## Background
A lathe builder sells turning cells to small shops. The lathes can run through a break, but somebody still has to swap the plastic bins and stack the full ones. The builder wants an automatic container stacker that supplies empty bins, fills them with finished parts and hands over stacked full ones. It will order 24 a year.

## Goals
- Run at least eight bins without an attendant. Empties are loaded by hand, none higher than 1.65 m.
- Take steel bushes up to 44 mm in diameter and 52 mm long, 0.33 kg each, one every 30 s. Discharge may be held for 20 s at most.
- Release parts no more than 50 mm above the bin's floor.
- Deliver 15 kg bins in piles of five (75 kg) to an aisle that lies square to the bins' way out from the lathe.
- Drop no bin or pile when air or power fails.

## Constraints
- Bins: 361 x 272 x 126 mm, 0.65 kg, stacking at 110 mm, with a 10 mm ledge under the rim.
- Lathe: conveyor lip 700 mm above the floor; one contact asks for a bin change, two report fault and feed permit.
- Floor area 3.3 x 3.5 m; at most 350 kg with empty bins, brought in by two fitters.
- Single-phase 200 V, 80 W; air at 0.5 MPa.
- Oily parts and chips; an open shop without fences. An emergency stop is needed at each working place. Lifting gear that closes on a fixed part leaves 25 mm for fingers (ISO 13854).
- Build cost about 18,000 euros.
- The maker is a sheet-metal and welding shop. Press tools and moulds are ruled out; simple drilling and welding jigs are not.

# The design

## What the bins and the lathe demand

Four loads size the machine: 6.5 kg of empties, a 15 kg full bin, a 75 kg pile (736 N), and 1 kg of parts in transit. I choose ten empties. They make two piles of five, one to store and one to hold, and the top bin stands at 1,463 mm.

## Where to stack

| Choice | Alternative | Why it loses |
|---|---|---|
| Stack at the lane's end | Stack at the filling place | The loader's beam is 284 mm above the deck; a pile of five is 566 mm high. 75 kg piles would also have to run round the bend |
| Gravity lane, 3% fall | Powered rollers | Motors and drives work against the cost aim |
| 90° curve | Straight run | The same run would be about 4.5 m long, and the floor allows 3.5 m |
| Lift the pile from below | Lift each bin over the pile | The fifth bin would rise over 440 mm; from below a 175 mm lift serves every bin |
| Air cylinders for two- and three-position moves | Electric axes throughout | Only the loader needs free positions, so no other axis gets a motor |

The deck is 215 mm high. From the end of the sliding strips the rollers fall 3 in 100, to 119 mm at the stacker. At 4% they would end at 87 mm, too low for a lifting table that is 83 mm deep and starts 6 mm below them.

## Freeing one empty

A fork carries the magazine's pile on two fingers that reach 8 mm under the rim. The lift sets the pile on the deck, opens the fingers, rises one 110 mm pitch, closes under the next rim and goes on to 150 mm. The pile ends 22 mm above its nested height. The nest is 16 mm deep, so the bin left below is free by 6 mm. A three-position cylinder gives these heights without a servo.

## One stroke, two bins

The shuttle's fixed pusher moves the empty 345 mm to the filling place. On the same stroke a folding dog pushes the full bin 291 mm, which leaves its foot 13 mm past the sliding strips and wholly on rollers. The dog ducks under the next bin on the way back. Two separate pushers would add an axis and time.

## Setting parts down

Parts slide down a 35° chute past a rubber curtain into a bucket that holds three. The bucket travels over the bin, goes down 120 mm and lets the lowest go 15 mm above the bin's floor. Dropping parts straight from the chute would mean a fall of 280 mm. Two NEMA 17 steppers with 8 x 5 ball screws drive the loader; the hoist motor has a spring brake.

## Rolling, queueing and stacking

The bin's foot is 245 mm long, so a 75 mm pitch keeps three rollers under it. The curve's rollers taper from 32 to 52 mm and point at its centre, so bins turn without skewing. Two pop-up stops let one bin at a time into the stacker.

Four pawls hold the pile. Their tips stand inside their pivots, so the weight presses their tails against stop bars: 184 N x 42 mm / 28 mm = 276 N at each tail. Holding needs neither air nor spring. After the fifth bin the raised table stands 3 mm above the store's rollers, and a pusher rolls the pile out to the aisle.

## Force in hand

| Axis | Needed | Available |
|---|---|---|
| Shuttle, 32 mm bore | 220 N allowed | 402 N |
| Magazine lift, 40 mm | 70 N of bins, about 155 N of fork and carriage | 628 N |
| Stacker lift, 63 mm | 736 + 220 = 956 N | 1,559 N |
| Pile pusher, 25 mm | 4% of 736 = 29 N to start the pile | 245 N |
| Hoist | about 4 kg, 39 N | 120 N at speed |

Cylinder forces are bore area x 0.5 MPa. In the stacker the pile hangs 293 mm in front of two 19 mm rods, and the bushings are 214 mm apart. With 200 N of table and carriage on the same lever, each bushing takes 936 x 293 / 214 / 2 = 641 N. As the pile rolls off, it stands up to 102 mm to one side, which adds 736 x 102 / 214 / 2 = 175 N crosswise. That makes 664 N, against a rating of 860 N.

## Materials and making

At 24 a year I keep mostly to laser cutting, folding, sawing and welding, with threads drilled in jigs.

| Family | Material | Process and what it asks |
|---|---|---|
| Base, columns, rails, frames | S235 sheet, plate and tube | Laser, fold or saw, weld, paint; clinch or rivet nuts in thin walls |
| Curved webs | S235 | Cut flat with axle holes, then rolled |
| Chute, guards, lane guide tubes | Stainless 304 | Folded or bent; no paint to rub off |
| Sliding strips | HDPE | Routed, chamfered entries |
| Slide beds and blocks | 6061 | Sawn or milled; bearing seat bored in the set-up that cuts the foot |
| Pawls, pawl shafts | C45, 42CrMo4 | Milled; ground |
| Bucket, shutter | PA12 | Powder printed: curved shapes without a mould |
| Windows | Polycarbonate | Routed |

Cylinders, rollers, sealed ball bushings, profile rails, cable chains, enclosure and safety parts are bought.

## Lines and stopping

Each lift column carries a valve terminal, so one bus cable and one air hose link the two instead of a bundle. The rear base channel is the duct. Two cable chains serve the loader. Three emergency stops, at magazine, control box and stacker, and a coded switch on the stacker's hatch cut driver power and dump the air. Check valves then hold both lifts, and springs keep the fingers closed.

## Assembly and service

The base is levelled first; then come shuttle, lift column, magazine and loader. Curve, straight lane, stacker and store bolt on as separate lengths; what each weighs has still to be worked out, to show that two fitters can carry it. Then the control post is anchored, and the magazine's doors are hung last. Rollers come out with two screws each, and the hatch gives access to the pawls.

## Check against the brief

The changes asked for below are not in the model yet. The lifts' joints, the hoist's slide, the guards, the driven rollers, the curve's brakes, the store's height, a stop at the aisle and the buyer's answer on the 50 mm hold up its release.

| Target | Verdict |
|---|---|
| Eight bins unattended | Met in capacity: ten; in running only if bins start again at the stops |
| Empties below 1.65 m | Met: 1,463 mm |
| Discharge held 20 s | To be tested: bucket trip 7.5 s plus bin change 6.9 s of pure travel |
| Release within 50 mm | Met only on the bare floor, for bushes that lie on the shutter: 15 mm. Missed for one on top of another: 15 + 44 = 59 mm, so the bucket must take them one at a time. Missed above the first layer, where the 6 mm shutter has to clear bushes at least 44 mm high. The buyer has to say whether the limit may count from the layer below |
| Piles of five to the aisle | Met in layout and lift force. Handover is to be tested, and so is level filling to 15 kg, as the bucket travels only along the bin's length |
| Nothing falls without air or power | To be tested; pawls hold by geometry |
| Bins, conveyor lip, contacts | Bins and contacts met: ledge engaged by 8 mm, or 4.5 mm with the bin against one guide, three relays. Lip met: it passes over the chute's top edge at 688 mm, and the curtain's frame leaves 95 mm of chute to drop parts on. A bush takes √(52² + 44²) = 68 mm at most, so 27 mm remain for the lip; 65 mm further up the chute the frame would leave only 42 mm in all. Whether the curtain slows the parts enough is to be tested |
| 3.3 x 3.5 m | Met: about 2.9 x 3.15 m with hoses |
| 350 kg | To be tested: estimated at 290 kg with empty bins, but stops, pusher and store could add 50 kg |
| 200 V, 80 W, 0.5 MPa | 200 V met: the power supply takes it. 0.5 MPa met: the cylinder forces are worked out at it. 80 W not shown: the 60 W supply must be at least 75% efficient, and its loads have to be added up with the driven rollers; power draw to be tested with them |
| Oil and chips | To be tested; bushings and rail blocks are sealed, the enclosure is IP54. Without fences, shuttle, loader, pile pusher and, through the piles' way out, the stacker lift can press on a hand with 402, 330, 245 and 1,559 N; their guards have to be settled by a risk assessment (ISO 12100) |
| Emergency stops | Three fitted, but missed at the aisle: the stacker's button is about 750 mm behind the store's end and faces away from it. The store needs a stop of its own, its reach to be tested |
| 25 mm finger gap | Missed. The stacker lift leaves 30 mm under its head and 30 mm over the floor, and in both columns the lower bushings stop 25 mm above the foot plate; 22 mm lower they would leave 3 mm. But the joint on each lift's piston rod comes within 15 mm of the cylinder, behind the carriage. It must be longer, which raises the carriage, so the height of the stacker's column has to be worked out again. The hoist must stop 16 mm higher: its shutter comes within 10 mm of the bin's floor, and parts would still be let go at 31 mm. Its slider and ball nut also come within 5 mm of the bearing blocks at the slide's two ends, so its bed and screw must be longer |
| 18,000 euros | Not costed: bought parts and shop hours have to be added up; the gravity lane, air axes and absence of hard tooling serve it |

Weak spots, all still open:
- The fall beats an estimated 2% rolling resistance by only 1%, or 1.5 N for a full bin. Dirty rollers could stop it, and if starting takes the 4% allowed for the pile pusher, a bin that has stopped will not roll on by itself. As every bin halts at the first stop, a driven roller there must start it. It costs a motor, which the emergency stops must cut too, and part of the 80 W, but cannot start bins queued behind. By the same 4% they need driven rollers too, and trials with oily bins must show how many.
- The curve has no brake rollers. At that same 1%, a bin that leaves the shuttle at 0.2 m/s reaches √(0.2² + 2 x 9.81 x 0.016) = 0.59 m/s before the first brake on the straight; with no resistance, on the full 3%, it would be √(0.2² + 2 x 9.81 x 0.048) = 0.99 m/s. The lane is open to hands, so some of the curve's tapered rollers must get brakes, as straight ones would skew the bins; tests must show how many it takes without stalling a bin.
- The table may sag by an estimated 2.2 mm under a full pile, which leaves 0.8 mm over the store's rollers. With the bushings 236 mm apart it would be 1.8 mm, but then they would leave no room for fingers. At 214 mm both their load and the tilt that it gives grow by a tenth: 1.8 x (236 / 214)² = 2.2 mm. Welding tolerances can use up the 0.8 mm, so the store's rollers must sit lower.
- Parts fall about 150 mm into the bucket. Rubber lines its front wall, but until the bucket takes them one at a time, a part can still strike the one before it. The buyer has to say what marks are allowed; if trials show worse, the bucket must be made shallower.

design.py (build123d, millimetres) builds the pieces and their assembly, and ends with product, the parts list, where each made piece names the folder of its shop programs. Part 1 of 5:

FILE: design.py
"""Automatic magazine, shuttle, bucket loader, gravity lane, stacker with its store, and control post."""
import math
from collections import defaultdict
from functools import cache

from build123d import *


# Stock: sheet by gauge, plate and tube by the inch
INCH = 25.4
GA14, GA13, GA12, GA11 = 1.9, 2.28, 2.66, 3.04
PL5, PL6, PL10, PL13 = 4.76, 6.35, 9.53, 12.7
TUBE_WALL, TUBE_R = 2.3, 4.5
PITCH = {3: 0.5, 4: 0.7, 5: 0.8, 6: 1, 8: 1.25, 10: 1.5, 12: 1.75}  # ISO 261 coarse threads
CLEAR = {3: 3.4, 4: 4.5, 5: 5.5, 6: 6.6, 8: 9, 10: 11, 12: 13.5}  # ISO 273 medium holes
CLINCH = {4: 5.4, 5: 6.4, 6: 8.7}  # holes for self-clinching nuts in sheet
RIVET_NUT, RIVET_NUT_HEAD, RIVET_NUT_THREAD = {4: 6, 5: 7}, 0.8, 4  # holes for countersunk rivet nuts in tube; the thread starts 4 deep
STUD_D = 4  # self-clinching M4 studs

# Bin
BIN_W, BIN_L, BIN_H, BIN_NEST, BIN_RIM, BIN_FOOT, BIN_WALL = 272, 361, 126, 16, 22, 13.5, 2.5
BIN_PITCH, BIN_LEAD = BIN_H - BIN_NEST, 3
EMPTIES, WORK_H, FULL_PILE = 10, 52, 736  # a full pile is five bins of 15 kg, in newtons

# Base; the origin is on the floor under the magazine, and bins travel toward -x
DECK = 215
FALL, FALL_FROM = 0.03, -500  # past the wear strips the rollers fall by 3 in 100, and full bins run by their weight
GUIDE_Y = 184
BASE_X, BASE_Z, BASE_Y = (-810, 340), (100, 180), 245
FIX_Y = 214  # row of screws in the base's top flange
FOOT_Y, FOOT_TOP, SHORT_FOOT_TOP = 233, 135, 75
LEG_BAR_X, CYLINDER_BAR_X, PORTAL_X = -770, (-190, 302), -622
BAR_W, LEG_BAR_W, CYLINDER_BAR_Y = 3 * INCH, 1.5 * INCH, 290
OUTRIGGER = (2.5 * INCH, 1.5 * INCH)
FILL_X = -345
STRIP_L, STRIP_W, STRIP_Y, STRIP_HOLE, STRIP_CHAMFER, STRIP_SINK = 320, 30, 130, 120, 3, 0.5
SHELF_X, SHELF_L, SHELF_STRIPS, SHELF_Y = -177.5, 655, (-163.5, 163.5), 112
ROLLER_D, ROLLER_PITCH, ROLLER_Z = 38, 75, DECK - 19
DECK_ROLLERS = [(x, ROLLER_Z - FALL * (FALL_FROM - x)) for x in range(-545, BASE_X[0], -ROLLER_PITCH)]
ROLLER_GUIDE_X, ROLLER_GUIDE_FIX, GUIDE_TOP, GUIDE_FOOT, GUIDE_FOOT_FROM = (-800, -434), (-655, -490), 262, 232, -672
FILL_GUARD_X, FILL_GUARD_FIX = (-425, -230), (-400, -260)
TOWER_GUIDE_X, TOWER_GUIDE_FIX = 145, (-100, 100)
TIE_BOLT_Y, TIE_BOLT_Z, TIE_TOP, TIE_LOW = 120, 148, 172, 125
BASE_EARTH = (0, 150)  # on the portal bar

# Shuttle
SHUTTLE_STROKE, SHUTTLE_X, SHUTTLE_W = 350, (-232, 160), 48
RAIL_W, RAIL_H, RAIL_SEAT, BLOCK_H, BLOCK_HOLE = 15, 12.5, 7.2, 24, 13  # 15 mm profile rail
BED_X, BED_TOP = (-660, 340), BASE_Z[0] + PL13
SHUTTLE_RAIL, SHUTTLE_RAIL_HOLES, SHUTTLE_BLOCKS = (-575, 155), [-510 + 120 * k for k in range(6)], (-195, 45)
SHUTTLE_Z = BED_TOP + BLOCK_H
SHUTTLE_TOP = SHUTTLE_Z + PL10
PUSHER_X = 140
RAM_Y, RAM_Z, RAM_REAR, RAM_L, RAM_FOOT, RAM_FOOT_Y = 62, 132, 295, 444, 24, 16  # ISO 15552, 32 mm bore
RAM_ROD, JOINT_L, THIN_NUT_H = 492, 49, 5
DAMPER_Z, DAMPER_OUT = 141, 18
DOG_X, DOG_Z, DOG_FOLD, DOG_PIVOT = -84, 198, 15, 25  # the pivot is an ISO 7379 shoulder screw, 8 x 25

# Lift columns: the magazine's, and a shorter one for the stacker
COLUMN_X, COLUMN_Y, COLUMN_W, COLUMN_D = 265, 205, 4 * INCH, 2 * INCH
COLUMN_BOLTS, COLUMN_BOLT_Y = (262, 300), 229
TALL, SHORT = 670, 500  # tube lengths; a raised carriage stays more than 25 under the head (ISO 13854)
LIFT_STROKE, LIFT_MIDDLE, STACK_STROKE = 150, BIN_PITCH, 175
ROD_X, ROD_Y, ROD_D, LEAD_IN = 268, 112, 0.75 * INCH, 0.5
BUSH_D, BUSH_L, BUSH_FLANGE, BUSH_HOLE = 1.25 * INCH, 41.3, 6, 21.5  # flanged linear ball bushing for a 3/4 inch shaft
BUSH_SEAT = 32.2  # each bushing finds its place on the rod before its screws are tightened
LIFT_JOINT_H = 30
WEB_X, WEB_T, WEB_LOW, CARRIAGE_X, CARRIAGE_Y, EAR_Z = 218, PL10, 26, 300, 145, 48  # web and lower bushings stop 25 or more above the foot
MOUNT_Y, MOUNT_Z = 65, (118, 150)
EMPTIES_RAM = dict(side=55, shut=330, stroke=LIFT_STROKE, bore=40, rod=16, holes=38, thread=6)  # ISO 21287 faces
STACKER_RAM = dict(side=75, shut=232, stroke=STACK_STROKE, bore=63, rod=20, holes=56.5, thread=8)
CAP_SCREW, COVER_SCREW_Y, SIGHT_HOLE, SIGHT_Z = (38, 20), 180, 24, 510
VALVES_UP, VALVES_HOLE, REGULATOR_Z, REGULATOR_HOLE = 100, 75, 620, 35
PORT_Z = 22

# Fork and fingers, with the lift down
FORK_TUBE, FORK_Y, FORK_TOP, FORK_END = (2.5 * INCH, 1.25 * INCH), 245, 260, -125
FINGER_STROKE, FINGER_TIP, FINGER_PLATE_Y, FINGER_BODY_Y, FINGER_H = 20, BIN_L / 2 - 8, 186, (218, 281), 36
FINGER_FIX = [(x, y) for x in (-15.5, 15.5) for y in (FORK_Y - 15, FORK_Y + 15)]
FINGER_SCREWS = [(x, FINGER_PLATE_Y + 5) for x in (-25, 25)]

# Hoods and magazine
HOOD_X, HOOD_Y, HOOD_Z, HOOD_FIX = (-155, 210), (186, 290), (140, 540), [(-190, FIX_Y, BASE_Z[1]), (232, COLUMN_BOLT_Y, BASE_Z[1] + PL10)]
WINDOW_AT, WINDOW, PANE, PANE_T, PANE_FIX = (27.5, 327), (272, 320), (320, 358), 4, (148, 168)
TOWER_X, TOWER_T, TOWER_TOP, TOWER_WINDOW, FLANGE_X = 140, GA11, 1325, (660, 1205), 172
DOOR_T, KEEPER_T = PL5, (PL5, GA11)
FACE_Y = GUIDE_Y + DOOR_T
BRACKET_X, BRACKET_H, BRACKET_FOOT, BRACKET_FIX, BRACKET_FIX_Y = 108, 52, 236, 16, 212
DOOR_X, DOOR_Z, HINGE_X, HINGE_Z = (76, 139.5), (606, 1358), 143, (680, 1212)
HINGE_R, HINGE_LEAF, HINGE_HOLE = 3.5, 2, (13, 15)
LATCH_X, LATCH_Z, LATCH_PIVOT, LATCH_GAP = (-123, 109), (1127, 1152), (99, 1137), 0.5
KEEPER_X, KEEPER_Z, KEEPER_SCREWS = -102, 1097, (1104, 1119)
LATCH_BUSH_D, LATCH_BUSH_L, LATCH_BUSH_RIM, LATCH_BUSH_H = 8, 3.2, 15, 5.5
HINGE_SWING, LATCH_SWING = 172, 94
DOOR_SWING = {-1: HINGE_SWING, 1: 140}  # the raised latch bar ends the right door's swing
STOP_BOX_AT, STOP_BOX_HOLE, STOP_BOX_L, STOP_BOX_FLOOR = (-32, 1252), 20, 80, 4
TOWER_CLIPS = [(161, z) for z in (700, 1150)]  # for the stop box's cable
SENSOR_HOLE, SENSOR_T = 11, 13
EMPTIES_SENSOR, FILL_SENSOR = (0, 570), (-452, 240)
LANE_SENSOR = (-783, 230)  # just past the end of the dog's push; it reports a full lane

# Loader
PORTAL_TUBE, PORTAL_Y, PORTAL_H, PORTAL_BOLT = 3 * INCH, 288, 463, (22, 345)
PORTAL_CLIPS = [(-6, z) for z in (130, 330)]  # for the motors' cables, on the rear column
BEAM_Y, BEAM_Z = PORTAL_Y - PORTAL_TUBE / 2, BASE_Z[0] + PL10 + PORTAL_H + GA13 - PORTAL_TUBE / 2
BEAM_TOP, BEAM_FACE = BEAM_Z + PORTAL_TUBE / 2, PORTAL_X + PORTAL_TUBE / 2
BED_T, BED_W, BED_FIX = 0.375 * INCH, 2.25 * INCH, 22
SCREW_H, SCREW_LEAD, SLIDER, SLIDER_FIX, NUT_HOLE = 41, 5, (60, 44, 40), (22, 15), 12.5
END_T, END_FIX, IDLE_END, DRIVE_END, COUPLING_AT, MOTOR_AT = PL13, 14, -32, 42, 57, 93
NUT_BORE, NUT_THREAD, SLIDER_SINK, SLIDER_THREAD, END_THREAD = 18.5, 8.5, 6, 10, 12  # the nut finds its place in the bore
BEARING_SEAT, BEARING_FLOAT = (19.01, 6), 1  # H7 for a 626 bearing; the drive end is clamped, and the idle end floats
RETAINER_T, RETAINER_SCREWS, SCREW_NUT_L = GA12, [(-16, -12), (16, -12)], 8
HOME_AT, HOME_H = (25, -21.8), 8  # the home switch's screw, from the slider's middle at the end of its stroke
JOURNAL_D, JOURNAL = 5, (COUPLING_AT - 0.5, COUPLING_AT + 10.5)  # the ball screw's plain h7 end, which the coupling grips
MOTOR_HOLE, MOTOR_PILOT = 15.5, 22.1  # NEMA 17
SLIDE_H = BED_T + BLOCK_H + SLIDER[2]
TRAVERSE = dict(stroke=340, pose=190, start=-125, rail_holes=(-10, 110, 230, 350), fix=(20, 300))
HOIST = dict(stroke=120, pose=120, start=430, rail_holes=(0, 60, 120), fix=[BEAM_Z - 430 + k * SLIDER_FIX[1] for k in (-1, 1)])
HOIST_X, HOIST_Y, HOIST_Z = BEAM_FACE + SLIDE_H, TRAVERSE["start"] + TRAVERSE["pose"], HOIST["start"] + HOIST["pose"]
ARM_X, ARM_Y, ARM_Z = (HOIST_X + SLIDE_H, -240), (30, 100), (505, 690)
ARM_GAP, ARM_BRIDGE = 130, 12  # the arm is a fork round the bucket's mouth
BUCKET_AT = (-349, 80, 445)  # the shutter's axis
BUCKET_W, BUCKET_Y, BUCKET_BAND, BUCKET_R, BUCKET_WALL = 150, (-50, 80), (20, 43), 91, 4
BUCKET_HEEL, BUCKET_LIP = 57, (62, -61)  # the back wall's foot and its blunt lip; the outlet passes two parts side by side
LINER_T, BUCKET_PAD_Z = 3, (-55, 35)  # rubber takes the blow of each part
SHUTTER_T, SHUTTER_GAP, SHUTTER_ARC, SHUTTER_CHEEK = 6, 1, (-128, -48), -87  # its cheeks end short, to stay under the bucket's band
BUCKET_SCREWS, SHUTTER_SWING = [(-32, 31), (45, 31)], 90
ROTARY_T, ROTARY_HOLE, PAD_T, SLEEVE_D, SLEEVE_L = 30, 18, PL6, 8, 7
CHAIN_T, CHAIN_PITCH, CHAIN_PLATE, CHAIN_PIN, CHAIN_FIX, CHAIN_SWING = 18, 20, 2, 6, 20, 38
CHAIN_SEAT, CHAIN_FLOOR = CHAIN_T / 2 + GA14, CHAIN_T / 2 - 2  # an end bracket's two faces, from the centre line
LYING_CHAIN = dict(width=36, bent=5, fixed=13, moving=10)  # hinges in the bend; links in each run
ARCHED_CHAIN = dict(width=32, bent=9, fixed=12, moving=5)
LYING_SPAN, ARCH_SPAN = (CHAIN_PITCH / math.tan(math.pi / 2 / chain["bent"]) for chain in (LYING_CHAIN, ARCHED_CHAIN))
LYING_BEND, ARCH_Y, ARCH_Z = -128, 13, 697
LYING_FIXED_Y, LYING_MOVING_Y = (LYING_BEND + LYING_CHAIN[run] * CHAIN_PITCH + CHAIN_FIX for run in ("fixed", "moving"))
ARCH_FIXED_Z, ARCH_MOVING_Z = (ARCH_Z - ARCHED_CHAIN[run] * CHAIN_PITCH - CHAIN_FIX for run in ("fixed", "moving"))
ARCH_MOVING_X = HOIST_X + 2 * CHAIN_SEAT + ARCH_SPAN
TRAY_Y, TRAY_FIX, TRAY_W = (-305, 118), (-PORTAL_Y, -PORTAL_Y + 60), 46
CHAIN_Z, CHAIN_SHELF = BEAM_TOP + CHAIN_SEAT, BEAM_TOP + LYING_SPAN
CHAIN_BRACKET_Z, GUSSET_HOLE, GUSSET_HOLE_Z = 614, 22, 540
CHUTE_NOSE, CHUTE_SLOPE, CHUTE_L, CHUTE_W, CHUTE_H, CHUTE_T = (262, 500), 35, 270, 92, 40, GA11
PART_SENSOR = (70, 22)  # in the chute's wall; it counts the parts
STAY_W, STAY_T, STAY_FIX, CURTAIN_AT, CURTAIN_H, CURTAIN_T = 70, PL6, 22, 150, 125, 3

# Lane. Heights are given as for a deck at DECK, and sink with the fall. Along the straight, x = 0 is the stacker's middle.
LANE_Y, LANE_OUT, LANE_Z, STRAIGHT_Z, LANE_FOOT_Y, LANE_BAR_UNDER = 215, 250, (120, 209), (145, 209), 190, (127, 151)
CURVE_R, CURVE_ROLLERS, CURVE_ROLLER_D, FLANGE_BACK = 920, 21, 42, 0.5
CURVE_STEP = 90 / CURVE_ROLLERS
CURVE_ANGLES, CURVE_LEGS = [(k + 0.5) * CURVE_STEP for k in range(CURVE_ROLLERS)], (3 * CURVE_STEP, 14 * CURVE_STEP)
CONE = CURVE_ROLLER_D / 2 / CURVE_R  # the curve's rollers are cones that point at its centre, so bins go round without skewing
CURVE_SINK, CURVE_DROP = FALL * (FALL_FROM - BASE_X[0]), FALL * CURVE_R * math.pi / 2
WEB_HOLES = [(5, 158, 24), *[(5 + a, 158 + z, 9) for a in (-2, 2) for z in (-15, 15)]]  # in the outer web: angle, height, diameter
STRAIGHT_L, STRAIGHT_PITCH, FRAME_X = 1440, 72, 215
LANE_X, FALL_ANGLE = (2 - STRAIGHT_L, -FRAME_X - 0.5), math.degrees(math.atan(FALL))
STACK_DECK = DECK - CURVE_SINK - CURVE_DROP - FALL * STRAIGHT_L
FIRST_WAITING, GATE_UP, GATE_ROLLERS, GATE_TIE_Z = -444, 11, (60, -27), (128, 174)  # two pop-up stops let in one bin at a time
GATE_X = (FIRST_WAITING + BIN_W / 2 - BIN_FOOT, FIRST_WAITING - BIN_W / 2 - BIN_FOOT + 10)  # their faces; the second rises between two feet
GATE_PITCH = (GATE_X[0] - GATE_X[1] - GATE_ROLLERS[0] + GATE_ROLLERS[1]) / 3
QUEUE_ROLLERS = [GATE_X[1] + GATE_ROLLERS[1] - STRAIGHT_PITCH * k for k in range(12)]
LANE_ROLLERS = [GATE_X[0] + GATE_ROLLERS[0], *(GATE_X[0] + GATE_ROLLERS[1] - GATE_PITCH * k for k in range(4)), *QUEUE_ROLLERS]
BRAKE_ROLLERS, LANE_LEGS = QUEUE_ROLLERS[2::4], [QUEUE_ROLLERS[k] - STRAIGHT_PITCH / 2 for k in (3, 6)]
CLAMP_ANGLES, CLAMP_W, CLAMP_T, KNOB_L = {1: (11, 38, 70), -1: (3, 57)}, 25, PL5, 12
CLAMP_X = [*(QUEUE_ROLLERS[k] - STRAIGHT_PITCH / 2 for k in (8, 5)), LANE_ROLLERS[2] - GATE_PITCH / 2]
SIDE_TUBE_D, SIDE_TUBE_Y, SIDE_TUBE_Z, SIDE_TUBE_END, SIDE_TUBE_TAPER = INCH / 2, 206, 256, -232, 0.7  # along the straight they close in to 370
PILES, PILE_GAP = (5, 5, 3, 3), 0.5  # bins in each pile that stands on the straight
FIRST_PILE = (83, 3, 2, 0.7)  # angle on the curve, skew, bins, and how far the curve's twist lifts it

# Stacker
STACKER_X, STACKER_Z, STACKER_LEGS, STACKER_TIE_Z, STACKER_SHIFT = (-FRAME_X, 345), (48, 128), (-175, 315), 83, 25
ENTRY_ROLLER, STUB_ROLLERS, STUB_Y, STUB_RAIL_Z = -180, (-110, -40, 30, 100), 135, (78, 112)
END_STOP_X, END_STOP_TOP = BIN_W / 2 - 0.5, 142
FRAME_T, FRAME_TOP, FRAME_LIP, FRAME_FIX, WING_TOP = GA11, 560, 205, [(-122, 231), (122, 231)], 425
CENTRING_X, CENTRING_Y, GUIDE_AT, GUIDE_FACE = 70, BIN_L / 2 + 1, 140, BIN_W / 2 + 1.5
PLATEN_TOP, PLATEN_ROLLERS, PLATEN_HALF, PLATEN_ARM_Y, PLATEN_Z, PLATEN_LOW = 113, (-102, -34, 34, 102), 124, 68, (66, 120), 30
STACK_RAISED = 12  # the platen has just taken a bin off the stub rollers
ARRIVAL_SENSOR, PILE_SENSOR, STOP_BOX_2 = (105, 170), (0, 355), (-130, 440)
HATCH_X, HATCH_Z, HATCH_T, HATCH_HINGES, HATCH_OPEN, HATCH_SWING = (-128, 127), (295, 495), GA12, (330, 462), 135, 171
HATCH_KNOB, KEY_SCREWS, SWITCH_SCREWS, SWITCH_Z, SWITCH_T = (97, 335), (96, 111), (142, 156), 400, 12.7
LEAD_HOLE, LEAD_HOLE_D = (228, SWITCH_Z), 9

# Pawls, pile pusher and store; here x is the piles' way out, across the lane, and +y points up the lane
PAWL_X, PAWL_Y, PAWL_Z, PAWL_TIP, PAWL_TAIL, PAWL_SWING = 105, 174, 333, (-46.5, 46), 26, 35
SHAFT_D, SHAFT_LEAD, SHAFT_X, HUB_PIN_X, BEARING_HOLE = 12, 0.4, (-LANE_OUT - 12, LANE_OUT + 23), LANE_OUT - 9, 20
PAWL_BORE, STOP_BAR_Z = SHAFT_D + 0.03, (PAWL_Z - 40, PAWL_Z + 35)
PUSH_STROKE, PUSH_Y, PUSH_FIX_X, PUSH_FIX_Y, PUSH_FOOT, PUSH_H = 400, -175, (-200, 380), 18, 10, 54
PUSH_HOME, PUSH_SCREWS, PADDLE_FACE, PADDLE_Z = -110, (35, 20), -188, (390, 555)
PUSH_Z = WING_TOP + FORK_TUBE[1]
STORE_X, STORE_Y, STORE_Z, STORE_TOP, STORE_FALL, STORE_MOUTH = (217, 590), 139, (235, 325), 285, 0.01, 146.5
STORE_ROLLERS = [(STORE_X[0] + 18 + ROLLER_PITCH * k, STORE_TOP - ROLLER_D / 2 - STORE_FALL * ROLLER_PITCH * k) for k in range(5)]
STORE_FIX, STORE_LEG_Z, STORE_SENSOR = [(-105, 212), (105, 212)], 100, (0, 305)

# Control post; its datum is on the floor under the post, the door faces +y
POST_AT, POST_TURN, POST_TUBE, POST_PLATE, POST_ANCHOR = (-1152, 950), -40, 2.5 * INCH, 230, 90
POST_EXITS, POST_HOLE, POST_EARTHS = [(-15.5, 36), (15.5, 36)], 20, [(60, -50), (60, 50)]
COVER_FROM, COVER_TURN, COVER_L = 230, -18, 370  # the floor cover over the cables to the base
BOX_W, BOX_Y, BOX_Z, BOX_SEAM = 200, (-80, 80), (880, 1260), 55
COLLAR_IN, COLLAR_Y, GASKET_IN, GASKET_T = 10, 72.5, (6.5, 15.5), 8  # the collar squeezes the gasket by 30%
BOX_FIX, CRADLE_T = [(x, y) for x in (-165, 165) for y in (-35, 22)], PL5
ENTRY_D, ENTRY_R, BOX_HINGES, HANDLE_SCREWS = 40, 10, (950, 1190), [(68, 1002), (68, 1088)]
LOCK_AT, LOCK_DEPTH, CAM_T, CAM_L = (160, 1085), BOX_Y[1] - BOX_SEAM + GA14, 3, 33
PANEL_Y, PANEL_FIX = BOX_Y[0] + 12, [(x, z) for x in (-170, 170) for z in (920, 1230)]
PANEL_FACE = PANEL_Y + GA14
DIN_RAILS = {"long": (0, 1170, 320), "short": (-75, 1045, 170)}  # x, z, length; EN 60715, 35 x 7.5
DIN_UNITS = {"Breaker": ("long", -118, 36, 85, 70), "Power supply": ("long", -78, 32, 90, 90), "Safety relay": ("long", -42, 22.5, 100, 105),
             "PLC": ("long", 58, 150, 90, 83), "Terminal strip": ("short", -75, 125, 48, 42)}  # rail, x, width, height, depth
DRIVERS, DRIVER_HOLE = [(-105, 955), (105, 955)], 40
BOARD_AT, BOARD, BOARD_HOLE, BOARD_T, STANDOFF = (100, 1050), (90, 70), (40, 30), 1.6, 12
PLATE_EARTH, BOX_EARTH, DOOR_EARTH = (28, 1000), (-80, 32), (-128, 938)
BOX_CLIP, DOOR_CLIP, CLIP_EYE, CLIP_D, CLIP_T = (22, 1060), (-152, 955), (14, 8), 12.6, 1.4
SMALL_CLIP_EYE, SMALL_CLIP_D = (9, 4.1), 5.2
PLUGS = {"Mains plug": ((250, 600), 0, 36, 60), "Air coupling": ((COLUMN_X, 480), 90, 17, 32), "Host plug": ((490, 285), 90, 18, 45)}  # place, turn, flats, length
BUTTONS = {"Stop button": (110, 1010), "Start button": (20, 1010), "Reset button": (-40, 1010), "Load button": (-10, 1075), "Isolator knob": (-120, 1010)}
COUNTER_AT, PANEL_HOLE, TOWER_AT = (70, 1170), 22.3, (15, 15)  # IEC 60947-5-1 mounting holes
TIER_H, TOWER_BASE_H, TOWER_CAP_H = 33, 52, 8
TOWER_STUD = TOWER_BASE_H + 3 * TIER_H + TOWER_CAP_H

ADD, CUT = Mode.ADD, Mode.SUBTRACT
X, Y, Z = Vector(1, 0, 0), Vector(0, 1, 0), Vector(0, 0, 1)
WAYS = {"x": X, "y": Y, "z": Z}
SIDES = (-1, 1)


# Features. A sketch across x is drawn in (y, z), across y in (x, z), across z in (x, y).

def across(axis, at):
    return Plane(WAYS[axis] * at, x_dir=Y if axis == "x" else X, z_dir=-Y if axis == "y" else WAYS[axis])


def about(half, middle=0):
    return (middle - half, middle + half)


def rect(us, vs, r=0):
    return [(us[0], vs[0], r), (us[1], vs[0], r), (us[1], vs[1], r), (us[0], vs[1], r)]


def grid(us, vs):
    return [(u, v) for u in us for v in vs]


def polar(radius, angle):
    return (radius * math.cos(math.radians(angle)), radius * math.sin(math.radians(angle)))


def facing(point, way, x_dir=None):
    """A place whose z axis points along way."""
    return Location(Plane(point, x_dir=x_dir, z_dir=way))


def outline(plane, corners):
    """A sketch through corners (u, v) or (u, v, radius)."""
    with BuildSketch(plane) as sketch:
        Polygon(*[c[:2] for c in corners], align=None)
        for u, v, r in (c for c in corners if c[2:] and c[2]):
            fillet(sketch.vertices().sort_by_distance((u, v, 0))[0], r)
    return sketch.sketch


def prism(axis, span, corners, mode=ADD):
    extrude(outline(across(axis, min(span)), corners), abs(span[1] - span[0]), dir=WAYS[axis], mode=mode)


def block(xs, ys, zs, mode=ADD):
    prism("z", zs, rect(xs, ys), mode)


def rounds(axis, span, d, centres=((0, 0),), mode=ADD):
    with BuildSketch(across(axis, min(span))) as sketch:
        with Locations(*centres):
            Circle(d / 2)
    extrude(sketch.sketch, abs(span[1] - span[0]), dir=WAYS[axis], mode=mode)


def holes(axis, span, d, centres=((0, 0),)):
    rounds(axis, span, d, centres, CUT)


def slot(axis, span, width, length, centre, angle=0):
    with BuildSketch(across(axis, min(span))) as sketch:
        with Locations(centre):
            SlotOverall(length, width, rotation=angle)
    extrude(sketch.sketch, abs(span[1] - span[0]), dir=WAYS[axis], mode=CUT)


def hexagon(axis, span, flats, mode=ADD, centre=(0, 0)):
    prism(axis, span, [(centre[0] + u, centre[1] + v) for u, v in (polar(flats / math.sqrt(3), 60 * k) for k in range(6))], mode)


def fold(axis, span, line, t, inside=None):
    """Sheet of thickness t on the left of a line, bent at each corner to an inside radius that is usually t."""
    points, r = [Vector(*p) for p in line], inside or t
    ways = [(b - a).normalized() for a, b in zip(points, points[1:])]
    near, far = [], []
    for point, come, go in zip(points, ways[:1] + ways, ways + ways[-1:]):
        turn, other = come.cross(go).Z, point + Z.cross(come + go) * (t / (1 + come.dot(go)))
        radii = (0, 0) if abs(turn) < 1e-9 else (r + t, r) if turn > 0 else (r, r + t)
        near.append((point.X, point.Y, radii[0]))
        far.append((other.X, other.Y, radii[1]))
    prism(axis, span, near + far[::-1])


def turned(corners, axis="z", mode=ADD):
    """A revolve of corners (radius, place along the axis)."""
    plane = {"z": Plane.XZ, "y": Plane.XY, "x": Plane.YX}[axis]
    revolve(outline(plane, corners), Axis((0, 0, 0), WAYS[axis]), mode=mode)


def tube(axis, span, us, vs):
    prism(axis, span, rect(us, vs, TUBE_R))
    prism(axis, span, rect((us[0] + TUBE_WALL, us[1] - TUBE_WALL), (vs[0] + TUBE_WALL, vs[1] - TUBE_WALL), TUBE_R - TUBE_WALL), CUT)


def sunk(corners, points, way):
    """Cuts a hole of revolution, (radius, depth), into a face that looks along way."""
    with BuildPart() as cutter:
        turned([(0, 0), *[(r, -depth) for r, depth in corners]])
    with Locations(*[facing(p, way) for p in points]):
        add(cutter.part, mode=CUT)


def blind(d, depth, points, way):
    """A drilled hole that ends in the drill's point."""
    sunk([(d / 2, 0), (d / 2, depth), (0, depth + 0.3 * d)], points, way)


def tapped(d, depth, points, way):
    """A blind thread, drilled three pitches deeper."""
    core, deep = round(d - PITCH[d] + 0.01, 1), depth + 3 * PITCH[d]
    sunk([(d / 2, 0), (d / 2, depth), (core / 2, depth), (core / 2, deep), (0, deep + 0.3 * core)], points, way)


def countersunk(d, through, points, way, below=0.2):
    """For an ISO 10642 head."""
    rim = 1.12 * d + below
    sunk([(rim, 0), (CLEAR[d] / 2, rim - CLEAR[d] / 2), (CLEAR[d] / 2, through), (0, through)], points, way)


def rivet_nut_holes(d, points, way):
    r = RIVET_NUT[d] / 2
    sunk([(r + RIVET_NUT_HEAD, 0), (r, RIVET_NUT_HEAD), (r, TUBE_WALL), (0, TUBE_WALL)], points, way)


def level(z, points):
    return [(x, y, z) for x, y in points]


def wall_y(y, points):
    return [(x, y, z) for x, z in points]


def wall_x(x, points):
    return [(x, y, z) for y, z in points]


def sensor_seat(axis, span, centres):
    holes(axis, span, 8, centres)
    holes(axis, span, 3, [(u + s * SENSOR_HOLE, v) for u, v in centres for s in SIDES])


def hinge_holes(u, heights):
    return [(u, z + s * HINGE_HOLE[1]) for z in heights for s in SIDES]


def other_hand(side, plane=Plane.XZ):
    if side < 0:
        mirror(about=plane, mode=Mode.REPLACE)


# Base

def make_base_channel(side):
    top, low = (BASE_Z[1] - GA11, BASE_Z[1]), (BASE_Z[0], BASE_Z[0] + GA11)
    own = about(STAY_FIX, BUCKET_AT[0]) if side > 0 else FILL_GUARD_FIX
    with BuildPart() as part:
        fold("x", (BASE_X[0] + PL6, BASE_X[1]), [(BASE_Y, BASE_Z[1]), (GUIDE_Y, BASE_Z[1]), (GUIDE_Y, BASE_Z[0]), (BASE_Y, BASE_Z[0])], GA11)
        holes("z", top, CLINCH[6], grid((*ROLLER_GUIDE_FIX, *own, *TOWER_GUIDE_FIX, HOOD_FIX[0][0]), [FIX_Y]))
        holes("z", top, CLEAR[8], grid(COLUMN_BOLTS, [COLUMN_BOLT_Y]))
        holes("z", low, CLEAR[12], grid((LEG_BAR_X, *CYLINDER_BAR_X), [FOOT_Y]))
        other_hand(side)
    return part.part


def make_leg_bar():
    with BuildPart() as part:
        block(about(LEG_BAR_W / 2), about(LANE_OUT), (-PL13, 0))
        holes("z", (-PL13, 0), 12, grid([0], about(FOOT_Y)))
    return part.part


def make_cylinder_bar():
    with BuildPart() as part:
        block(about(BAR_W / 2), about(CYLINDER_BAR_Y), (-PL13, 0))
        holes("z", (-PL13, 0), 12, grid([0], about(FOOT_Y)))
        holes("z", (-PL13, 0), 6, grid([RAM_REAR + RAM_FOOT - CYLINDER_BAR_X[1]], about(RAM_FOOT_Y, RAM_Y)))
    return part.part


def make_portal_bar():
    with BuildPart() as part:
        block(about(BAR_W / 2), about(PORTAL_BOLT[1] + 17), (-PL13, 0))
        holes("z", (-PL13, 0), 8, grid(about(PORTAL_BOLT[0]), about(PORTAL_BOLT[1])))
        holes("z", (-PL13, 0), 4, [BASE_EARTH])
    return part.part


def make_outrigger():
    with BuildPart() as part:
        tube("z", (0, BASE_Z[1] - BASE_Z[0]), about(OUTRIGGER[0] / 2), about(OUTRIGGER[1] / 2))
    return part.part


def make_tie(half, bottom, t, hole):
    """A plate across the rails at a joint between two lengths of lane."""
    with BuildPart() as part:
        block((0, t), about(half), (bottom, TIE_TOP))
        holes("x", (0, t), hole, grid(about(TIE_BOLT_Y), [TIE_BOLT_Z]))
    return part.part


def make_shelf():
    top = DECK - PL13
    with BuildPart() as part:
        fold("x", about(SHELF_L / 2), [(GUIDE_Y, top - 52), (GUIDE_Y, top), (SHELF_Y, top)], GA11)
        holes("z", (top - GA11, top), CLINCH[5], [(x + s * STRIP_HOLE, STRIP_Y) for x in SHELF_STRIPS for s in SIDES])
    return part.part


def make_wear_strip():
    with BuildPart() as part:
        block(about(STRIP_L / 2), about(STRIP_W / 2), (-PL13, 0))
        chamfer(part.edges().group_by(Axis.Z)[-1], STRIP_CHAMFER)
        countersunk(5, PL13, [(s * STRIP_HOLE, 0, 0) for s in SIDES], Z, below=STRIP_SINK)
    return part.part


def make_roller_guide(side):
    """The front one is low; the rear one runs on behind the filling place and has two ears."""
    ends = ROLLER_GUIDE_X if side < 0 else (ROLLER_GUIDE_X[0], FILL_GUARD_X[1])
    wall, foot, relief = (GUIDE_Y, GUIDE_Y + GA11), (BASE_Z[1], BASE_Z[1] + GA11), (GUIDE_FOOT_FROM - 4, BASE_Z[1] + 3 * GA11)
    with BuildPart() as part:
        fold("x", (GUIDE_FOOT_FROM, ends[1]), [(GUIDE_Y, GUIDE_TOP), (GUIDE_Y, BASE_Z[1]), (GUIDE_FOOT, BASE_Z[1])], GA11)
        prism("y", wall, [(ends[0], BASE_Z[1]), (relief[0], BASE_Z[1]), relief, (GUIDE_FOOT_FROM, relief[1]), (GUIDE_FOOT_FROM, GUIDE_TOP), (ends[0], GUIDE_TOP)])
        holes("y", wall, CLEAR[6], DECK_ROLLERS)
        holes("z", foot, CLEAR[6], grid(ROLLER_GUIDE_FIX, [FIX_Y]))
        if side > 0:
            prism("y", wall, [(-700, GUIDE_TOP), (-628, 295), (-628, 340, 3), (-598, 340, 3), (-598, 315, 3), (-572, 315, 3), (-572, 355, 3), (-535, 355, 3), (-535, 295), (-505, GUIDE_TOP)])
            holes("z", foot, CLEAR[6], grid(about(STAY_FIX, BUCKET_AT[0]), [FIX_Y]))
        sensor_seat("y", wall, [LANE_SENSOR if side > 0 else FILL_SENSOR])
        other_hand(side)
    return part.part


def make_fill_guard():
    band, top, lip = 255, 320, 14
    with BuildPart() as part:
        fold("x", (FILL_GUARD_X[0], HOOD_X[0] - 5), [(GUIDE_Y + lip, top + lip), (GUIDE_Y, top), (GUIDE_Y, BASE_Z[1]), (GUIDE_FOOT, BASE_Z[1])], GA14)
        block((FILL_GUARD_X[1], HOOD_X[0]), (GUIDE_Y, GUIDE_FOOT), (BASE_Z[1], band), CUT)
        holes("z", (BASE_Z[1], BASE_Z[1] + GA14), CLEAR[6], grid(FILL_GUARD_FIX, [FIX_Y]))
        other_hand(-1)
    return part.part


def make_tower_guide():
    with BuildPart() as part:
        fold("x", about(TOWER_GUIDE_X), [(GUIDE_Y, DECK + 30), (GUIDE_Y, BASE_Z[1]), (GUIDE_FOOT, BASE_Z[1])], GA14)
        holes("z", (BASE_Z[1], BASE_Z[1] + GA14), CLEAR[6], grid(TOWER_GUIDE_FIX, [FIX_Y]))
    return part.part


# Shuttle

def make_rail_bed():
    with BuildPart() as part:
        block(BED_X, about(LEG_BAR_W / 2), (0, PL13))
        holes("z", (0, PL13), 4, grid(SHUTTLE_RAIL_HOLES, [0]))
    return part.part


def make_stop_plate():
    with BuildPart() as part:
        prism("x", (0, PL10), [(-14, BED_TOP), (14, BED_TOP), (14, DAMPER_Z + 16, 4), (-14, DAMPER_Z + 16, 4)])
        holes("x", (0, PL10), 10, [(0, DAMPER_Z)])  # M10 x 1
    return part.part


def make_shuttle_plate():
    with BuildPart() as part:
        block(SHUTTLE_X, about(SHUTTLE_W / 2), (0, PL10))
        for x in SHUTTLE_BLOCKS:
            holes("z", (0, PL10), CLEAR[4], grid(about(BLOCK_HOLE, x), about(BLOCK_HOLE)))
    return part.part


def make_shuttle_lug():
    left, right, top = -SHUTTLE_W / 2, RAM_Y + 20, SHUTTLE_TOP + 10
    with BuildPart() as part:
        prism("x", (-PL10, 0), [(left, SHUTTLE_Z - 8, 3), (28, SHUTTLE_Z - 8, 3), (40, RAM_Z - 17, 3), (right, RAM_Z - 17, 3), (right, top, 3), (left, top, 3)])
        holes("x", (-PL10, 0), CLEAR[10], [(RAM_Y, RAM_Z)])
    return part.part


def make_pusher():
    stem, head, neck = SHUTTLE_W / 2, 80, DECK + 3
    with BuildPart() as part:
        prism("x", (0, PL10), [(-stem, SHUTTLE_TOP), (stem, SHUTTLE_TOP), (stem, neck, 8), (head, neck, 5), (head, GUIDE_TOP, 5), (-head, GUIDE_TOP, 5), (-head, neck, 5), (-stem, neck, 8)])
    return part.part


DOG_CHIN = (Vector(-80, 17), Vector(-8, -11))
DOG_STOP = ((DOG_CHIN[0] * 2 + DOG_CHIN[1] * 3) / 5 + (DOG_CHIN[1] - DOG_CHIN[0]).normalized().cross(Z) * 3).rotate(Axis.Z, DOG_FOLD)


def make_dog():
    """Its tail lies on the shuttle and keeps the nose up; on the way back an empty bin presses the long nose down with 0.5 N."""
    sole, (chin, throat) = SHUTTLE_TOP - DOG_Z, DOG_CHIN
    with BuildPart() as part:
        prism("y", about(PL10 / 2), [(chin.X, 33, 2), (chin.X, chin.Y, 2), (throat.X, throat.Y), (40, sole), (56, sole, 3), (60, -14, 3), (10, 10, 5), (-30, 10, 10)])
        holes("y", about(PL10 / 2), 8.1)
    return part.part


def make_dog_cheek():
    sole = SHUTTLE_TOP - DOG_Z
    with BuildPart() as part:
        prism("y", about(PL6 / 2), [(-46, sole), (18, sole), (18, 13, 5), (-46, 13, 5)])
        holes("y", about(PL6 / 2), 8)
        holes("y", about(PL6 / 2), 6, [(DOG_STOP.X, DOG_STOP.Y)])
    return part.part


# Lift columns; z = 0 is the top of the foot plate

COLUMN_XS = about(COLUMN_W / 2, COLUMN_X)
ROD_CENTRES = grid([ROD_X], about(ROD_Y))
BUSH_SCREWS = [(x, y + s * BUSH_HOLE) for x, y in ROD_CENTRES for s in SIDES]


def ram_holes(ram):
    return grid(about(ram["holes"] / 2, ROD_X), about(ram["holes"] / 2))


def make_column_foot():
    with BuildPart() as part:
        prism("z", (-PL10, 0), rect(about(COLUMN_W / 2 + 1, COLUMN_X), about(BASE_Y), 5))
        prism("z", (-PL10, 0), rect((COLUMN_XS[0] - 20, WEB_X + 4), about(100), 4), CUT)
        holes("z", (-PL10, 0), CLEAR[8], grid(COLUMN_BOLTS, about(COLUMN_BOLT_Y)) + ROD_CENTRES)
        holes("z", (-PL10, 0), 6, grid([HOOD_FIX[1][0]], about(HOOD_FIX[1][1])))
        holes("z", (-PL10, 0), CLEAR[6], ram_holes(EMPTIES_RAM))
        holes("z", (-PL10, 0), CLEAR[8], ram_holes(STACKER_RAM))
    return part.part


def cover_heights(height):
    return (30, height - 60)


def make_column_tube(height, side):
    with BuildPart() as part:
        tube("z", (0, height), about(COLUMN_W / 2), about(COLUMN_D / 2))
        face = (COLUMN_D / 2 - TUBE_WALL, COLUMN_D / 2)
        holes("y", face, CLEAR[5], grid(about(CAP_SCREW[0]), [height - CAP_SCREW[1]]))
        rivet_nut_holes(4, wall_x(COLUMN_W / 2, grid([COVER_SCREW_Y - COLUMN_Y + COLUMN_D / 2], cover_heights(height))), X)
        if height == TALL:
            holes("y", face, SIGHT_HOLE, [(0, SIGHT_Z)])
        if height == TALL and side > 0:
            rivet_nut_holes(4, wall_y(COLUMN_D / 2, grid(about(REGULATOR_HOLE), [REGULATOR_Z])), Y)
        other_hand(side)
    return part.part


def make_column_head():
    bore = 19.1 / 2
    with BuildPart() as part:
        prism("z", (-PL10, 0), rect(about(COLUMN_W / 2 - TUBE_R, COLUMN_X), about(COLUMN_Y - COLUMN_D)))
        sunk([(bore + LEAD_IN, 0), (bore, LEAD_IN), (bore, PL10), (0, PL10)], level(0, ROD_CENTRES), Z)
    return part.part


def make_column_cap():
    """Its tabs reach into the tubes."""
    y = COLUMN_Y - TUBE_WALL
    with BuildPart() as part:
        fold("x", about(CAP_SCREW[0] + 8, COLUMN_X), [(y, -30), (y, GA13), (-y, GA13), (-y, -30)], GA13)
        block(COLUMN_XS, about(y - 2 * GA13 - 2), (0, GA13))
        holes("y", about(y), CLINCH[5], grid(about(CAP_SCREW[0], COLUMN_X), [-CAP_SCREW[1]]))
    return part.part


def stop_box_studs(at):
    return grid([at[0]], about(STOP_BOX_HOLE, at[1]))


def make_column_cover(height, ram):
    with BuildPart() as part:
        prism("x", (0, GA14), rect(about(COLUMN_Y - 5), (4, height), 3))
        holes("x", (0, GA14), CLEAR[4], grid(about(COVER_SCREW_Y), cover_heights(height)))
        slot("x", (0, GA14), 30, ram["shut"] - 15, (0, ram["shut"] / 2 + 2), 90)
        holes("x", (0, GA14), CLINCH[4], grid(about(VALVES_HOLE), [ram["shut"] + VALVES_UP]))
        if height == SHORT:
            holes("x", (0, GA14), STUD_D, stop_box_studs(STOP_BOX_2))
    return part.part


def make_guide_rod(height):
    with BuildPart() as part:
        rounds("z", (0, height - 0.5), ROD_D)
        chamfer(part.edges().filter_by(GeomType.CIRCLE), LEAD_IN)
        tapped(8, 16, [(0, 0, 0)], -Z)
    return part.part


def make_carriage_web(ram):
    top = ram["shut"] + LIFT_JOINT_H
    with BuildPart() as part:
        prism("x", (0, WEB_T), rect(about(CARRIAGE_Y), (WEB_LOW, top + PL13)))
        holes("x", (0, WEB_T), 8, grid(about(MOUNT_Y), MOUNT_Z))
        prism("x", (0, WEB_T), rect(about(70), (62, 100), 15), CUT)  # between the ears' welds
        prism("x", (0, WEB_T), rect(about(105), (180, top - 35), 15), CUT)
    return part.part


def make_carriage_top():
    with BuildPart() as part:
        prism("z", (0, PL13), [(WEB_X + WEB_T, -CARRIAGE_Y), (CARRIAGE_X, -CARRIAGE_Y, 20), (CARRIAGE_X, CARRIAGE_Y, 20), (WEB_X + WEB_T, CARRIAGE_Y)])
        holes("z", (0, PL13), BUSH_SEAT, ROD_CENTRES)
        holes("z", (0, PL13), 5, BUSH_SCREWS)
        holes("z", (0, PL13), CLEAR[10], [(ROD_X, 0)])
    return part.part


def make_carriage_ear():
    half, back = CARRIAGE_Y - ROD_Y, WEB_X + WEB_T - ROD_X
    with BuildPart() as part:
        prism("z", (0, PL13), [(back, -half), (CARRIAGE_X - ROD_X, -half, 20), (CARRIAGE_X - ROD_X, half, 20), (back, half)])
        holes("z", (0, PL13), BUSH_SEAT)
        holes("z", (0, PL13), 5, grid([0], about(BUSH_HOLE)))
    return part.part


def make_mount_plate(bottom):
    """Joins the fork or the platen to a carriage."""
    with BuildPart() as part:
        prism("x", (-PL13, 0), rect(about(MOUNT_Y + 17), (bottom, MOUNT_Z[1] + 15), 5))
        holes("x", (-PL13, 0), CLEAR[8], grid(about(MOUNT_Y), MOUNT_Z))
    return part.part


# Fork and fingers

FORK_BEAM_X = (WEB_X - PL13 - FORK_TUBE[1], WEB_X - PL13)
FORK_LOW = FORK_TOP - FORK_TUBE[1]


def make_fork_beam():
    with BuildPart() as part:
        tube("y", about(FORK_Y + FORK_TUBE[0] / 2), (0, FORK_TUBE[1]), (0, FORK_TUBE[0]))
    return part.part


def make_fork_arm():
    with BuildPart() as part:
        tube("x", (FORK_END, FORK_BEAM_X[0]), about(FORK_TUBE[0] / 2), (-FORK_TUBE[1], 0))
        rivet_nut_holes(5, [(x, y - FORK_Y, 0) for x, y in FINGER_FIX], Z)
    return part.part


def make_finger():
    """Two carry the empties, and two stand upright as the lane's stops."""
    with BuildPart() as part:
        prism("z", (0, PL5), rect(about(60), (FINGER_TIP, FINGER_PLATE_Y + 13), 4))
        holes("z", (0, PL5), CLEAR[5], FINGER_SCREWS)
    return part.part


# Hoods and magazine

PANE_HOLES = grid(about(PANE_FIX[0], WINDOW_AT[0]), about(PANE_FIX[1], WINDOW_AT[1]))
BRACKET_HOLES = [(s * BRACKET_X + k * BRACKET_FIX, BRACKET_FIX_Y) for s in SIDES for k in SIDES]


def make_hood(side):  # the seams between its top and its ends are welded shut
    (x0, x1), (y0, y1), (z0, z1), t = HOOD_X, HOOD_Y, HOOD_Z, GA13
    left, right = (z for _, _, z in HOOD_FIX)
    skirt, bend, wall = right + 8, 2 * GA13, (HOOD_Y[1] - GA13, HOOD_Y[1])
    with BuildPart() as part:
        fold("x", (x0 + bend, x1 - bend), [(y1, skirt), (y1, z1), (y0, z1)], t)
        fold("z", (skirt, z1 - bend), [(x1, y0), (x1, y1), (x0, y1), (x0, y0)], t)
        block((x0 + bend + t, x1 - bend - t), wall, (z0, skirt))
        block(HOOD_X, (y0, y1 - bend - 2), (z1 - t, z1))
        for xs in ((x0, x0 + t), (x1 - t, x1)):
            block(xs, (y0, y1 - bend - 2), (z1 - bend, z1 - t - 0.5))
        fold("y", (y0 + 10, y1 - bend - 2), [(CYLINDER_BAR_X[0] - OUTRIGGER[0] / 2, left), (x0 + t, left), (x0 + t, skirt)], t)
        fold("y", (COLUMN_Y + 5, BASE_Y), [(x1 - t, skirt), (x1 - t, right), (HOOD_FIX[1][0] + 12, right)], t)
        prism("y", wall, rect(about(WINDOW[0] / 2, WINDOW_AT[0]), about(WINDOW[1] / 2, WINDOW_AT[1]), 3), CUT)
        holes("y", wall, CLINCH[4], PANE_HOLES)
        holes("z", (z1 - t, z1), CLINCH[5], BRACKET_HOLES)
        for x, y, z in HOOD_FIX:
            holes("z", (z, z + t), CLEAR[6], [(x, y)])
        other_hand(side)
    return part.part


def make_pane():
    with BuildPart() as part:
        prism("z", (0, PANE_T), rect(about(PANE[0] / 2), about(PANE[1] / 2), 4))
        holes("z", (0, PANE_T), CLEAR[5], grid(about(PANE_FIX[0]), about(PANE_FIX[1])))
    return part.part


def make_tower_side(side):
    """Two corner guides in one frame; the front flange carries the hinges."""
    web, bend, tab = (TOWER_X, TOWER_X + TOWER_T), 2 * TOWER_T, HOOD_Z[1] + BRACKET_H
    with BuildPart() as part:
        fold("z", (DOOR_Z[0], TOWER_TOP), [(80, GUIDE_Y), (TOWER_X, GUIDE_Y), (TOWER_X, -FACE_Y), (FLANGE_X, -FACE_Y)], TOWER_T)
        block(web, about(FACE_Y - bend - 4), (tab, DOOR_Z[0]))
        block(web, about(GUIDE_Y + GA11), (HOOD_Z[1] + 1, tab))
        prism("x", web, rect(about(120), TOWER_WINDOW, 12), CUT)
        holes("y", (-FACE_Y, -GUIDE_Y), CLINCH[4], hinge_holes(HINGE_X + HINGE_HOLE[0], HINGE_Z))
        if side > 0:
            sensor_seat("x", web, [EMPTIES_SENSOR])
        else:
            holes("x", web, STUD_D, stop_box_studs(STOP_BOX_AT) + TOWER_CLIPS)
        other_hand(side, Plane.YZ)
    return part.part


def make_tower_back():
    """Ties the two sides together."""
    with BuildPart() as part:
        prism("y", (0, GA13), rect(about(TOWER_X - 6), (HOOD_Z[1] + 10, TOWER_TOP), 3))
        prism("y", (0, GA13), rect(about(70), TOWER_WINDOW, 12), CUT)
    return part.part


def make_tower_bracket():
    with BuildPart() as part:
        fold("x", about(TOWER_X - BRACKET_X), [(GUIDE_Y, BRACKET_H), (GUIDE_Y, 0), (BRACKET_FOOT, 0)], GA11)
        for s in SIDES:
            slot("z", (0, GA11), CLEAR[5], 18, (s * BRACKET_FIX, BRACKET_FIX_Y), 90)
    return part.part


def make_door(side):
    leaf = (-FACE_Y, -GUIDE_Y)
    with BuildPart() as part:
        prism("y", leaf, rect(DOOR_X, DOOR_Z, 2))
        holes("y", leaf, 4, hinge_holes(HINGE_X - HINGE_HOLE[0], HINGE_Z))
        holes("y", leaf, 4, [LATCH_PIVOT] if side > 0 else grid([-KEEPER_X], KEEPER_SCREWS))
        other_hand(side, Plane.YZ)
    return part.part


def make_latch_bar():
    """Its origin is the pivot, on its back face."""
    low, high = (z - LATCH_PIVOT[1] for z in LATCH_Z)
    with BuildPart() as part:
        fold("x", [x - LATCH_PIVOT[0] for x in LATCH_X], [(0, low), (0, high), (-12, high)], GA13)
        holes("y", (-GA13, 0), LATCH_BUSH_D + 0.3)
    return part.part


def make_latch_bush():
    bore, seat, rim = CLEAR[4] / 2, LATCH_BUSH_D / 2, LATCH_BUSH_RIM / 2
    with BuildPart() as part:
        turned([(bore, 0), (seat - 0.3, 0), (seat, 0.3), (seat, LATCH_BUSH_L), (rim, LATCH_BUSH_L), (rim, LATCH_BUSH_H), (bore, LATCH_BUSH_H)])
    return part.part


def make_keeper(t, top):
    """A spacer, or the plate in front of it; the latch bar drops between that plate and the door."""
    with BuildPart() as part:
        prism("y", (-t, 0), rect(about(8), (KEEPER_Z, top), 2))
        holes("y", (-t, 0), CLEAR[4], grid([0], KEEPER_SCREWS))
    return part.part


# Loader

def make_portal_foot():
    with BuildPart() as part:
        prism("z", (0, PL10), rect(about(50), (BASE_Y + 1 - PORTAL_Y, PORTAL_BOLT[1] + 17 - PORTAL_Y), 5))
        holes("z", (0, PL10), CLEAR[8], grid(about(PORTAL_BOLT[0]), [PORTAL_BOLT[1] - PORTAL_Y]))
    return part.part


def make_portal_column():
    with BuildPart() as part:
        tube("z", (0, PORTAL_H), about(PORTAL_TUBE / 2), about(PORTAL_TUBE / 2))
        holes("x", (-PORTAL_TUBE / 2, TUBE_WALL - PORTAL_TUBE / 2), 6.5, [(0, 25)])  # vent
        rivet_nut_holes(4, wall_y(PORTAL_TUBE / 2, PORTAL_CLIPS), Y)
    return part.part


def chain_screws(chain):
    return about(chain["width"] / 2 - 9)


def make_portal_beam():
    half = PORTAL_TUBE / 2
    with BuildPart() as part:
        tube("y", about(BEAM_Y), about(half), about(half))
        rivet_nut_holes(5, wall_x(half, grid([TRAVERSE["start"] + x for x in TRAVERSE["fix"]], about(BED_FIX))), X)
        rivet_nut_holes(4, level(half, [(0, TRAY_FIX[1]), *grid(chain_screws(LYING_CHAIN), [LYING_FIXED_Y])]), Z)
    return part.part

def make_portal_cap():
    with BuildPart() as part:
        prism("z", (-GA13, 0), rect(about(PORTAL_TUBE / 2), about(PORTAL_TUBE / 2), TUBE_R))
        holes("z", (-GA13, 0), CLINCH[4])
    return part.part


def end_places(slide):
    """Middles of the two bearing blocks and the motor block along a slide."""
    return (IDLE_END - BEARING_FLOAT - END_T / 2, slide["stroke"] + DRIVE_END + END_T / 2, slide["stroke"] + MOTOR_AT - END_T / 2)


def make_slide_bed(slide):
    """x = 0 is the slider's middle at the start of its stroke."""
    with BuildPart() as part:
        block((IDLE_END - 14, slide["stroke"] + MOTOR_AT + 1), about(BED_W / 2), (0, BED_T))
        holes("z", (0, BED_T), 4, grid(slide["rail_holes"], [0]))
        holes("z", (0, BED_T), 3, [(slide["stroke"] + HOME_AT[0], HOME_AT[1])])
        holes("z", (0, BED_T), CLEAR[5], grid(slide["fix"], about(BED_FIX)))
        countersunk(4, BED_T, [(x, y, 0) for x, y in grid(end_places(slide), about(END_FIX))], -Z)
        if slide is HOIST:
            holes("z", (0, BED_T), 4, grid([CHAIN_BRACKET_Z - slide["start"]], about(BED_FIX)))
    return part.part


def make_slider():
    length, width, high = SLIDER
    axis, corners = SCREW_H - BLOCK_H, grid(about(BLOCK_HOLE), about(BLOCK_HOLE))
    with BuildPart() as part:
        block(about(length / 2), about(width / 2), (0, high))
        holes("x", about(length / 2), NUT_BORE, [(0, axis)])
        holes("z", (0, high), CLEAR[4], corners)
        holes("z", (high - SLIDER_SINK, high), 8, corners)
        tapped(5, SLIDER_THREAD, [(x, y, high) for x, y in grid(about(SLIDER_FIX[0]), about(SLIDER_FIX[1]))], Z)
        tapped(3, NUT_THREAD, [(length / 2, y, axis) for y in about(NUT_HOLE)], X)
    return part.part


def make_bearing_block():
    """The bearing's face is z = 0, its axis the origin; the bed is at y = -SCREW_H."""
    seat, deep = BEARING_SEAT[0] / 2, BEARING_SEAT[1]
    with BuildPart() as part:
        block(about(SLIDER[1] / 2), (-SCREW_H, 15), (-END_T, 0))
        sunk([(seat + 0.5, 0), (seat, 0.5), (seat, deep), (7.5, deep), (7.5, END_T), (0, END_T)], [(0, 0, 0)], Z)  # seat for a 626 bearing
        holes("z", (-END_T, 0), CLEAR[3], RETAINER_SCREWS)
        tapped(4, END_THREAD, [(x, -SCREW_H, -END_T / 2) for x in about(END_FIX)], -Y)
    return part.part


def make_bearing_retainer():
    """Holds the outer ring in the drive end's block."""
    with BuildPart() as part:
        prism("z", (0, RETAINER_T), rect(about(SLIDER[1] / 2), (-18, 15), 3))
        holes("z", (0, RETAINER_T), 15)
        holes("z", (0, RETAINER_T), 3, RETAINER_SCREWS)
    return part.part


def make_motor_block():
    with BuildPart() as part:
        block(about(SLIDER[1] / 2), (-SCREW_H, 21), (-END_T, 0))
        sunk([(MOTOR_PILOT / 2 + 0.5, 0), (MOTOR_PILOT / 2, 0.5), (MOTOR_PILOT / 2, END_T), (0, END_T)], [(0, 0, 0)], Z)  # NEMA 17 pilot
        holes("z", (-END_T, 0), CLEAR[3], grid(about(MOTOR_HOLE), about(MOTOR_HOLE)))
        tapped(4, END_THREAD, [(x, -SCREW_H, -END_T / 2) for x in about(END_FIX)], -Y)
    return part.part


def make_chain_tray():
    half = TRAY_W / 2
    with BuildPart() as part:
        fold("y", TRAY_Y, [(-half, 12), (-half, 0), (half, 0), (half, 12)], GA14)
        holes("z", (0, GA14), CLEAR[4], grid([0], TRAY_FIX))
    return part.part


def make_chain_bracket():
    """Takes the lying chain's moving end and the arched chain's fixed end; x = 0 is the hoist bed's back."""
    front, back, low = ARCH_Y - 20, HOIST_Y + 65, CHAIN_BRACKET_Z - 20
    with BuildPart() as part:
        fold("y", (HOIST_Y - 25, back), [(0, low), (0, CHAIN_SHELF), (-170, CHAIN_SHELF)], GA13)
        prism("x", (-GA13, 0), [(front, ARCH_FIXED_Z - 12, 3), (ARCH_Y + 19, ARCH_FIXED_Z - 12, 3), (ARCH_Y + 19, low), (HOIST_Y, low), (HOIST_Y, CHAIN_SHELF - 10), (front, CHAIN_SHELF - 10, 3)])
        holes("x", (-GA13, 0), CLEAR[4], grid(about(BED_FIX, HOIST_Y), [CHAIN_BRACKET_Z]))
        holes("x", (-GA13, 0), CLEAR[4], [(ARCH_Y + y, ARCH_FIXED_Z) for y in chain_screws(ARCHED_CHAIN)])
        holes("z", (CHAIN_SHELF - GA13, CHAIN_SHELF), CLINCH[4], [(PORTAL_X - HOIST_X + x, LYING_MOVING_Y) for x in chain_screws(LYING_CHAIN)])
    return part.part


def make_loader_arm():
    with BuildPart() as part:
        fold("y", ARM_Y, [(ARM_X[0], ARM_Z[1]), (ARM_X[0], ARM_Z[0]), (ARM_X[1], ARM_Z[0])], PL5)
        prism("z", (ARM_Z[0], ARM_Z[0] + PL5), rect(about(ARM_GAP / 2, BUCKET_AT[0]), (ARM_Y[0] + ARM_BRIDGE, ARM_Y[1] + 20), 10), CUT)
        holes("x", (ARM_X[0], ARM_X[0] + PL5), CLEAR[5], grid(about(SLIDER_FIX[1], HOIST_Y), about(SLIDER_FIX[0], HOIST_Z)))
    return part.part


def make_arm_gusset():
    """Its origin is the inside corner of the arm."""
    high = ARM_Z[1] - ARM_Z[0] - PL5
    with BuildPart() as part:
        prism("y", (0, GA11), [(8, 0), (142, 0), (142, 82, 3), (58, high, 3), (0, high), (0, 8)])
        holes("y", (0, GA11), GUSSET_HOLE, [(ARCH_MOVING_X - CHAIN_SEAT - ARM_X[0] - PL5, GUSSET_HOLE_Z - ARM_Z[0] - PL5)])  # for the shutter's lines
    return part.part


def make_chain_tab():
    with BuildPart() as part:
        prism("x", (0, PL6), [(ARCH_Y - 20, -12, 3), (ARM_Y[0], -12), (ARM_Y[0], 22), (ARCH_Y - 20, 22, 3)])
        holes("x", (0, PL6), CLEAR[4], [(ARCH_Y + y, 0) for y in chain_screws(ARCHED_CHAIN)])
    return part.part
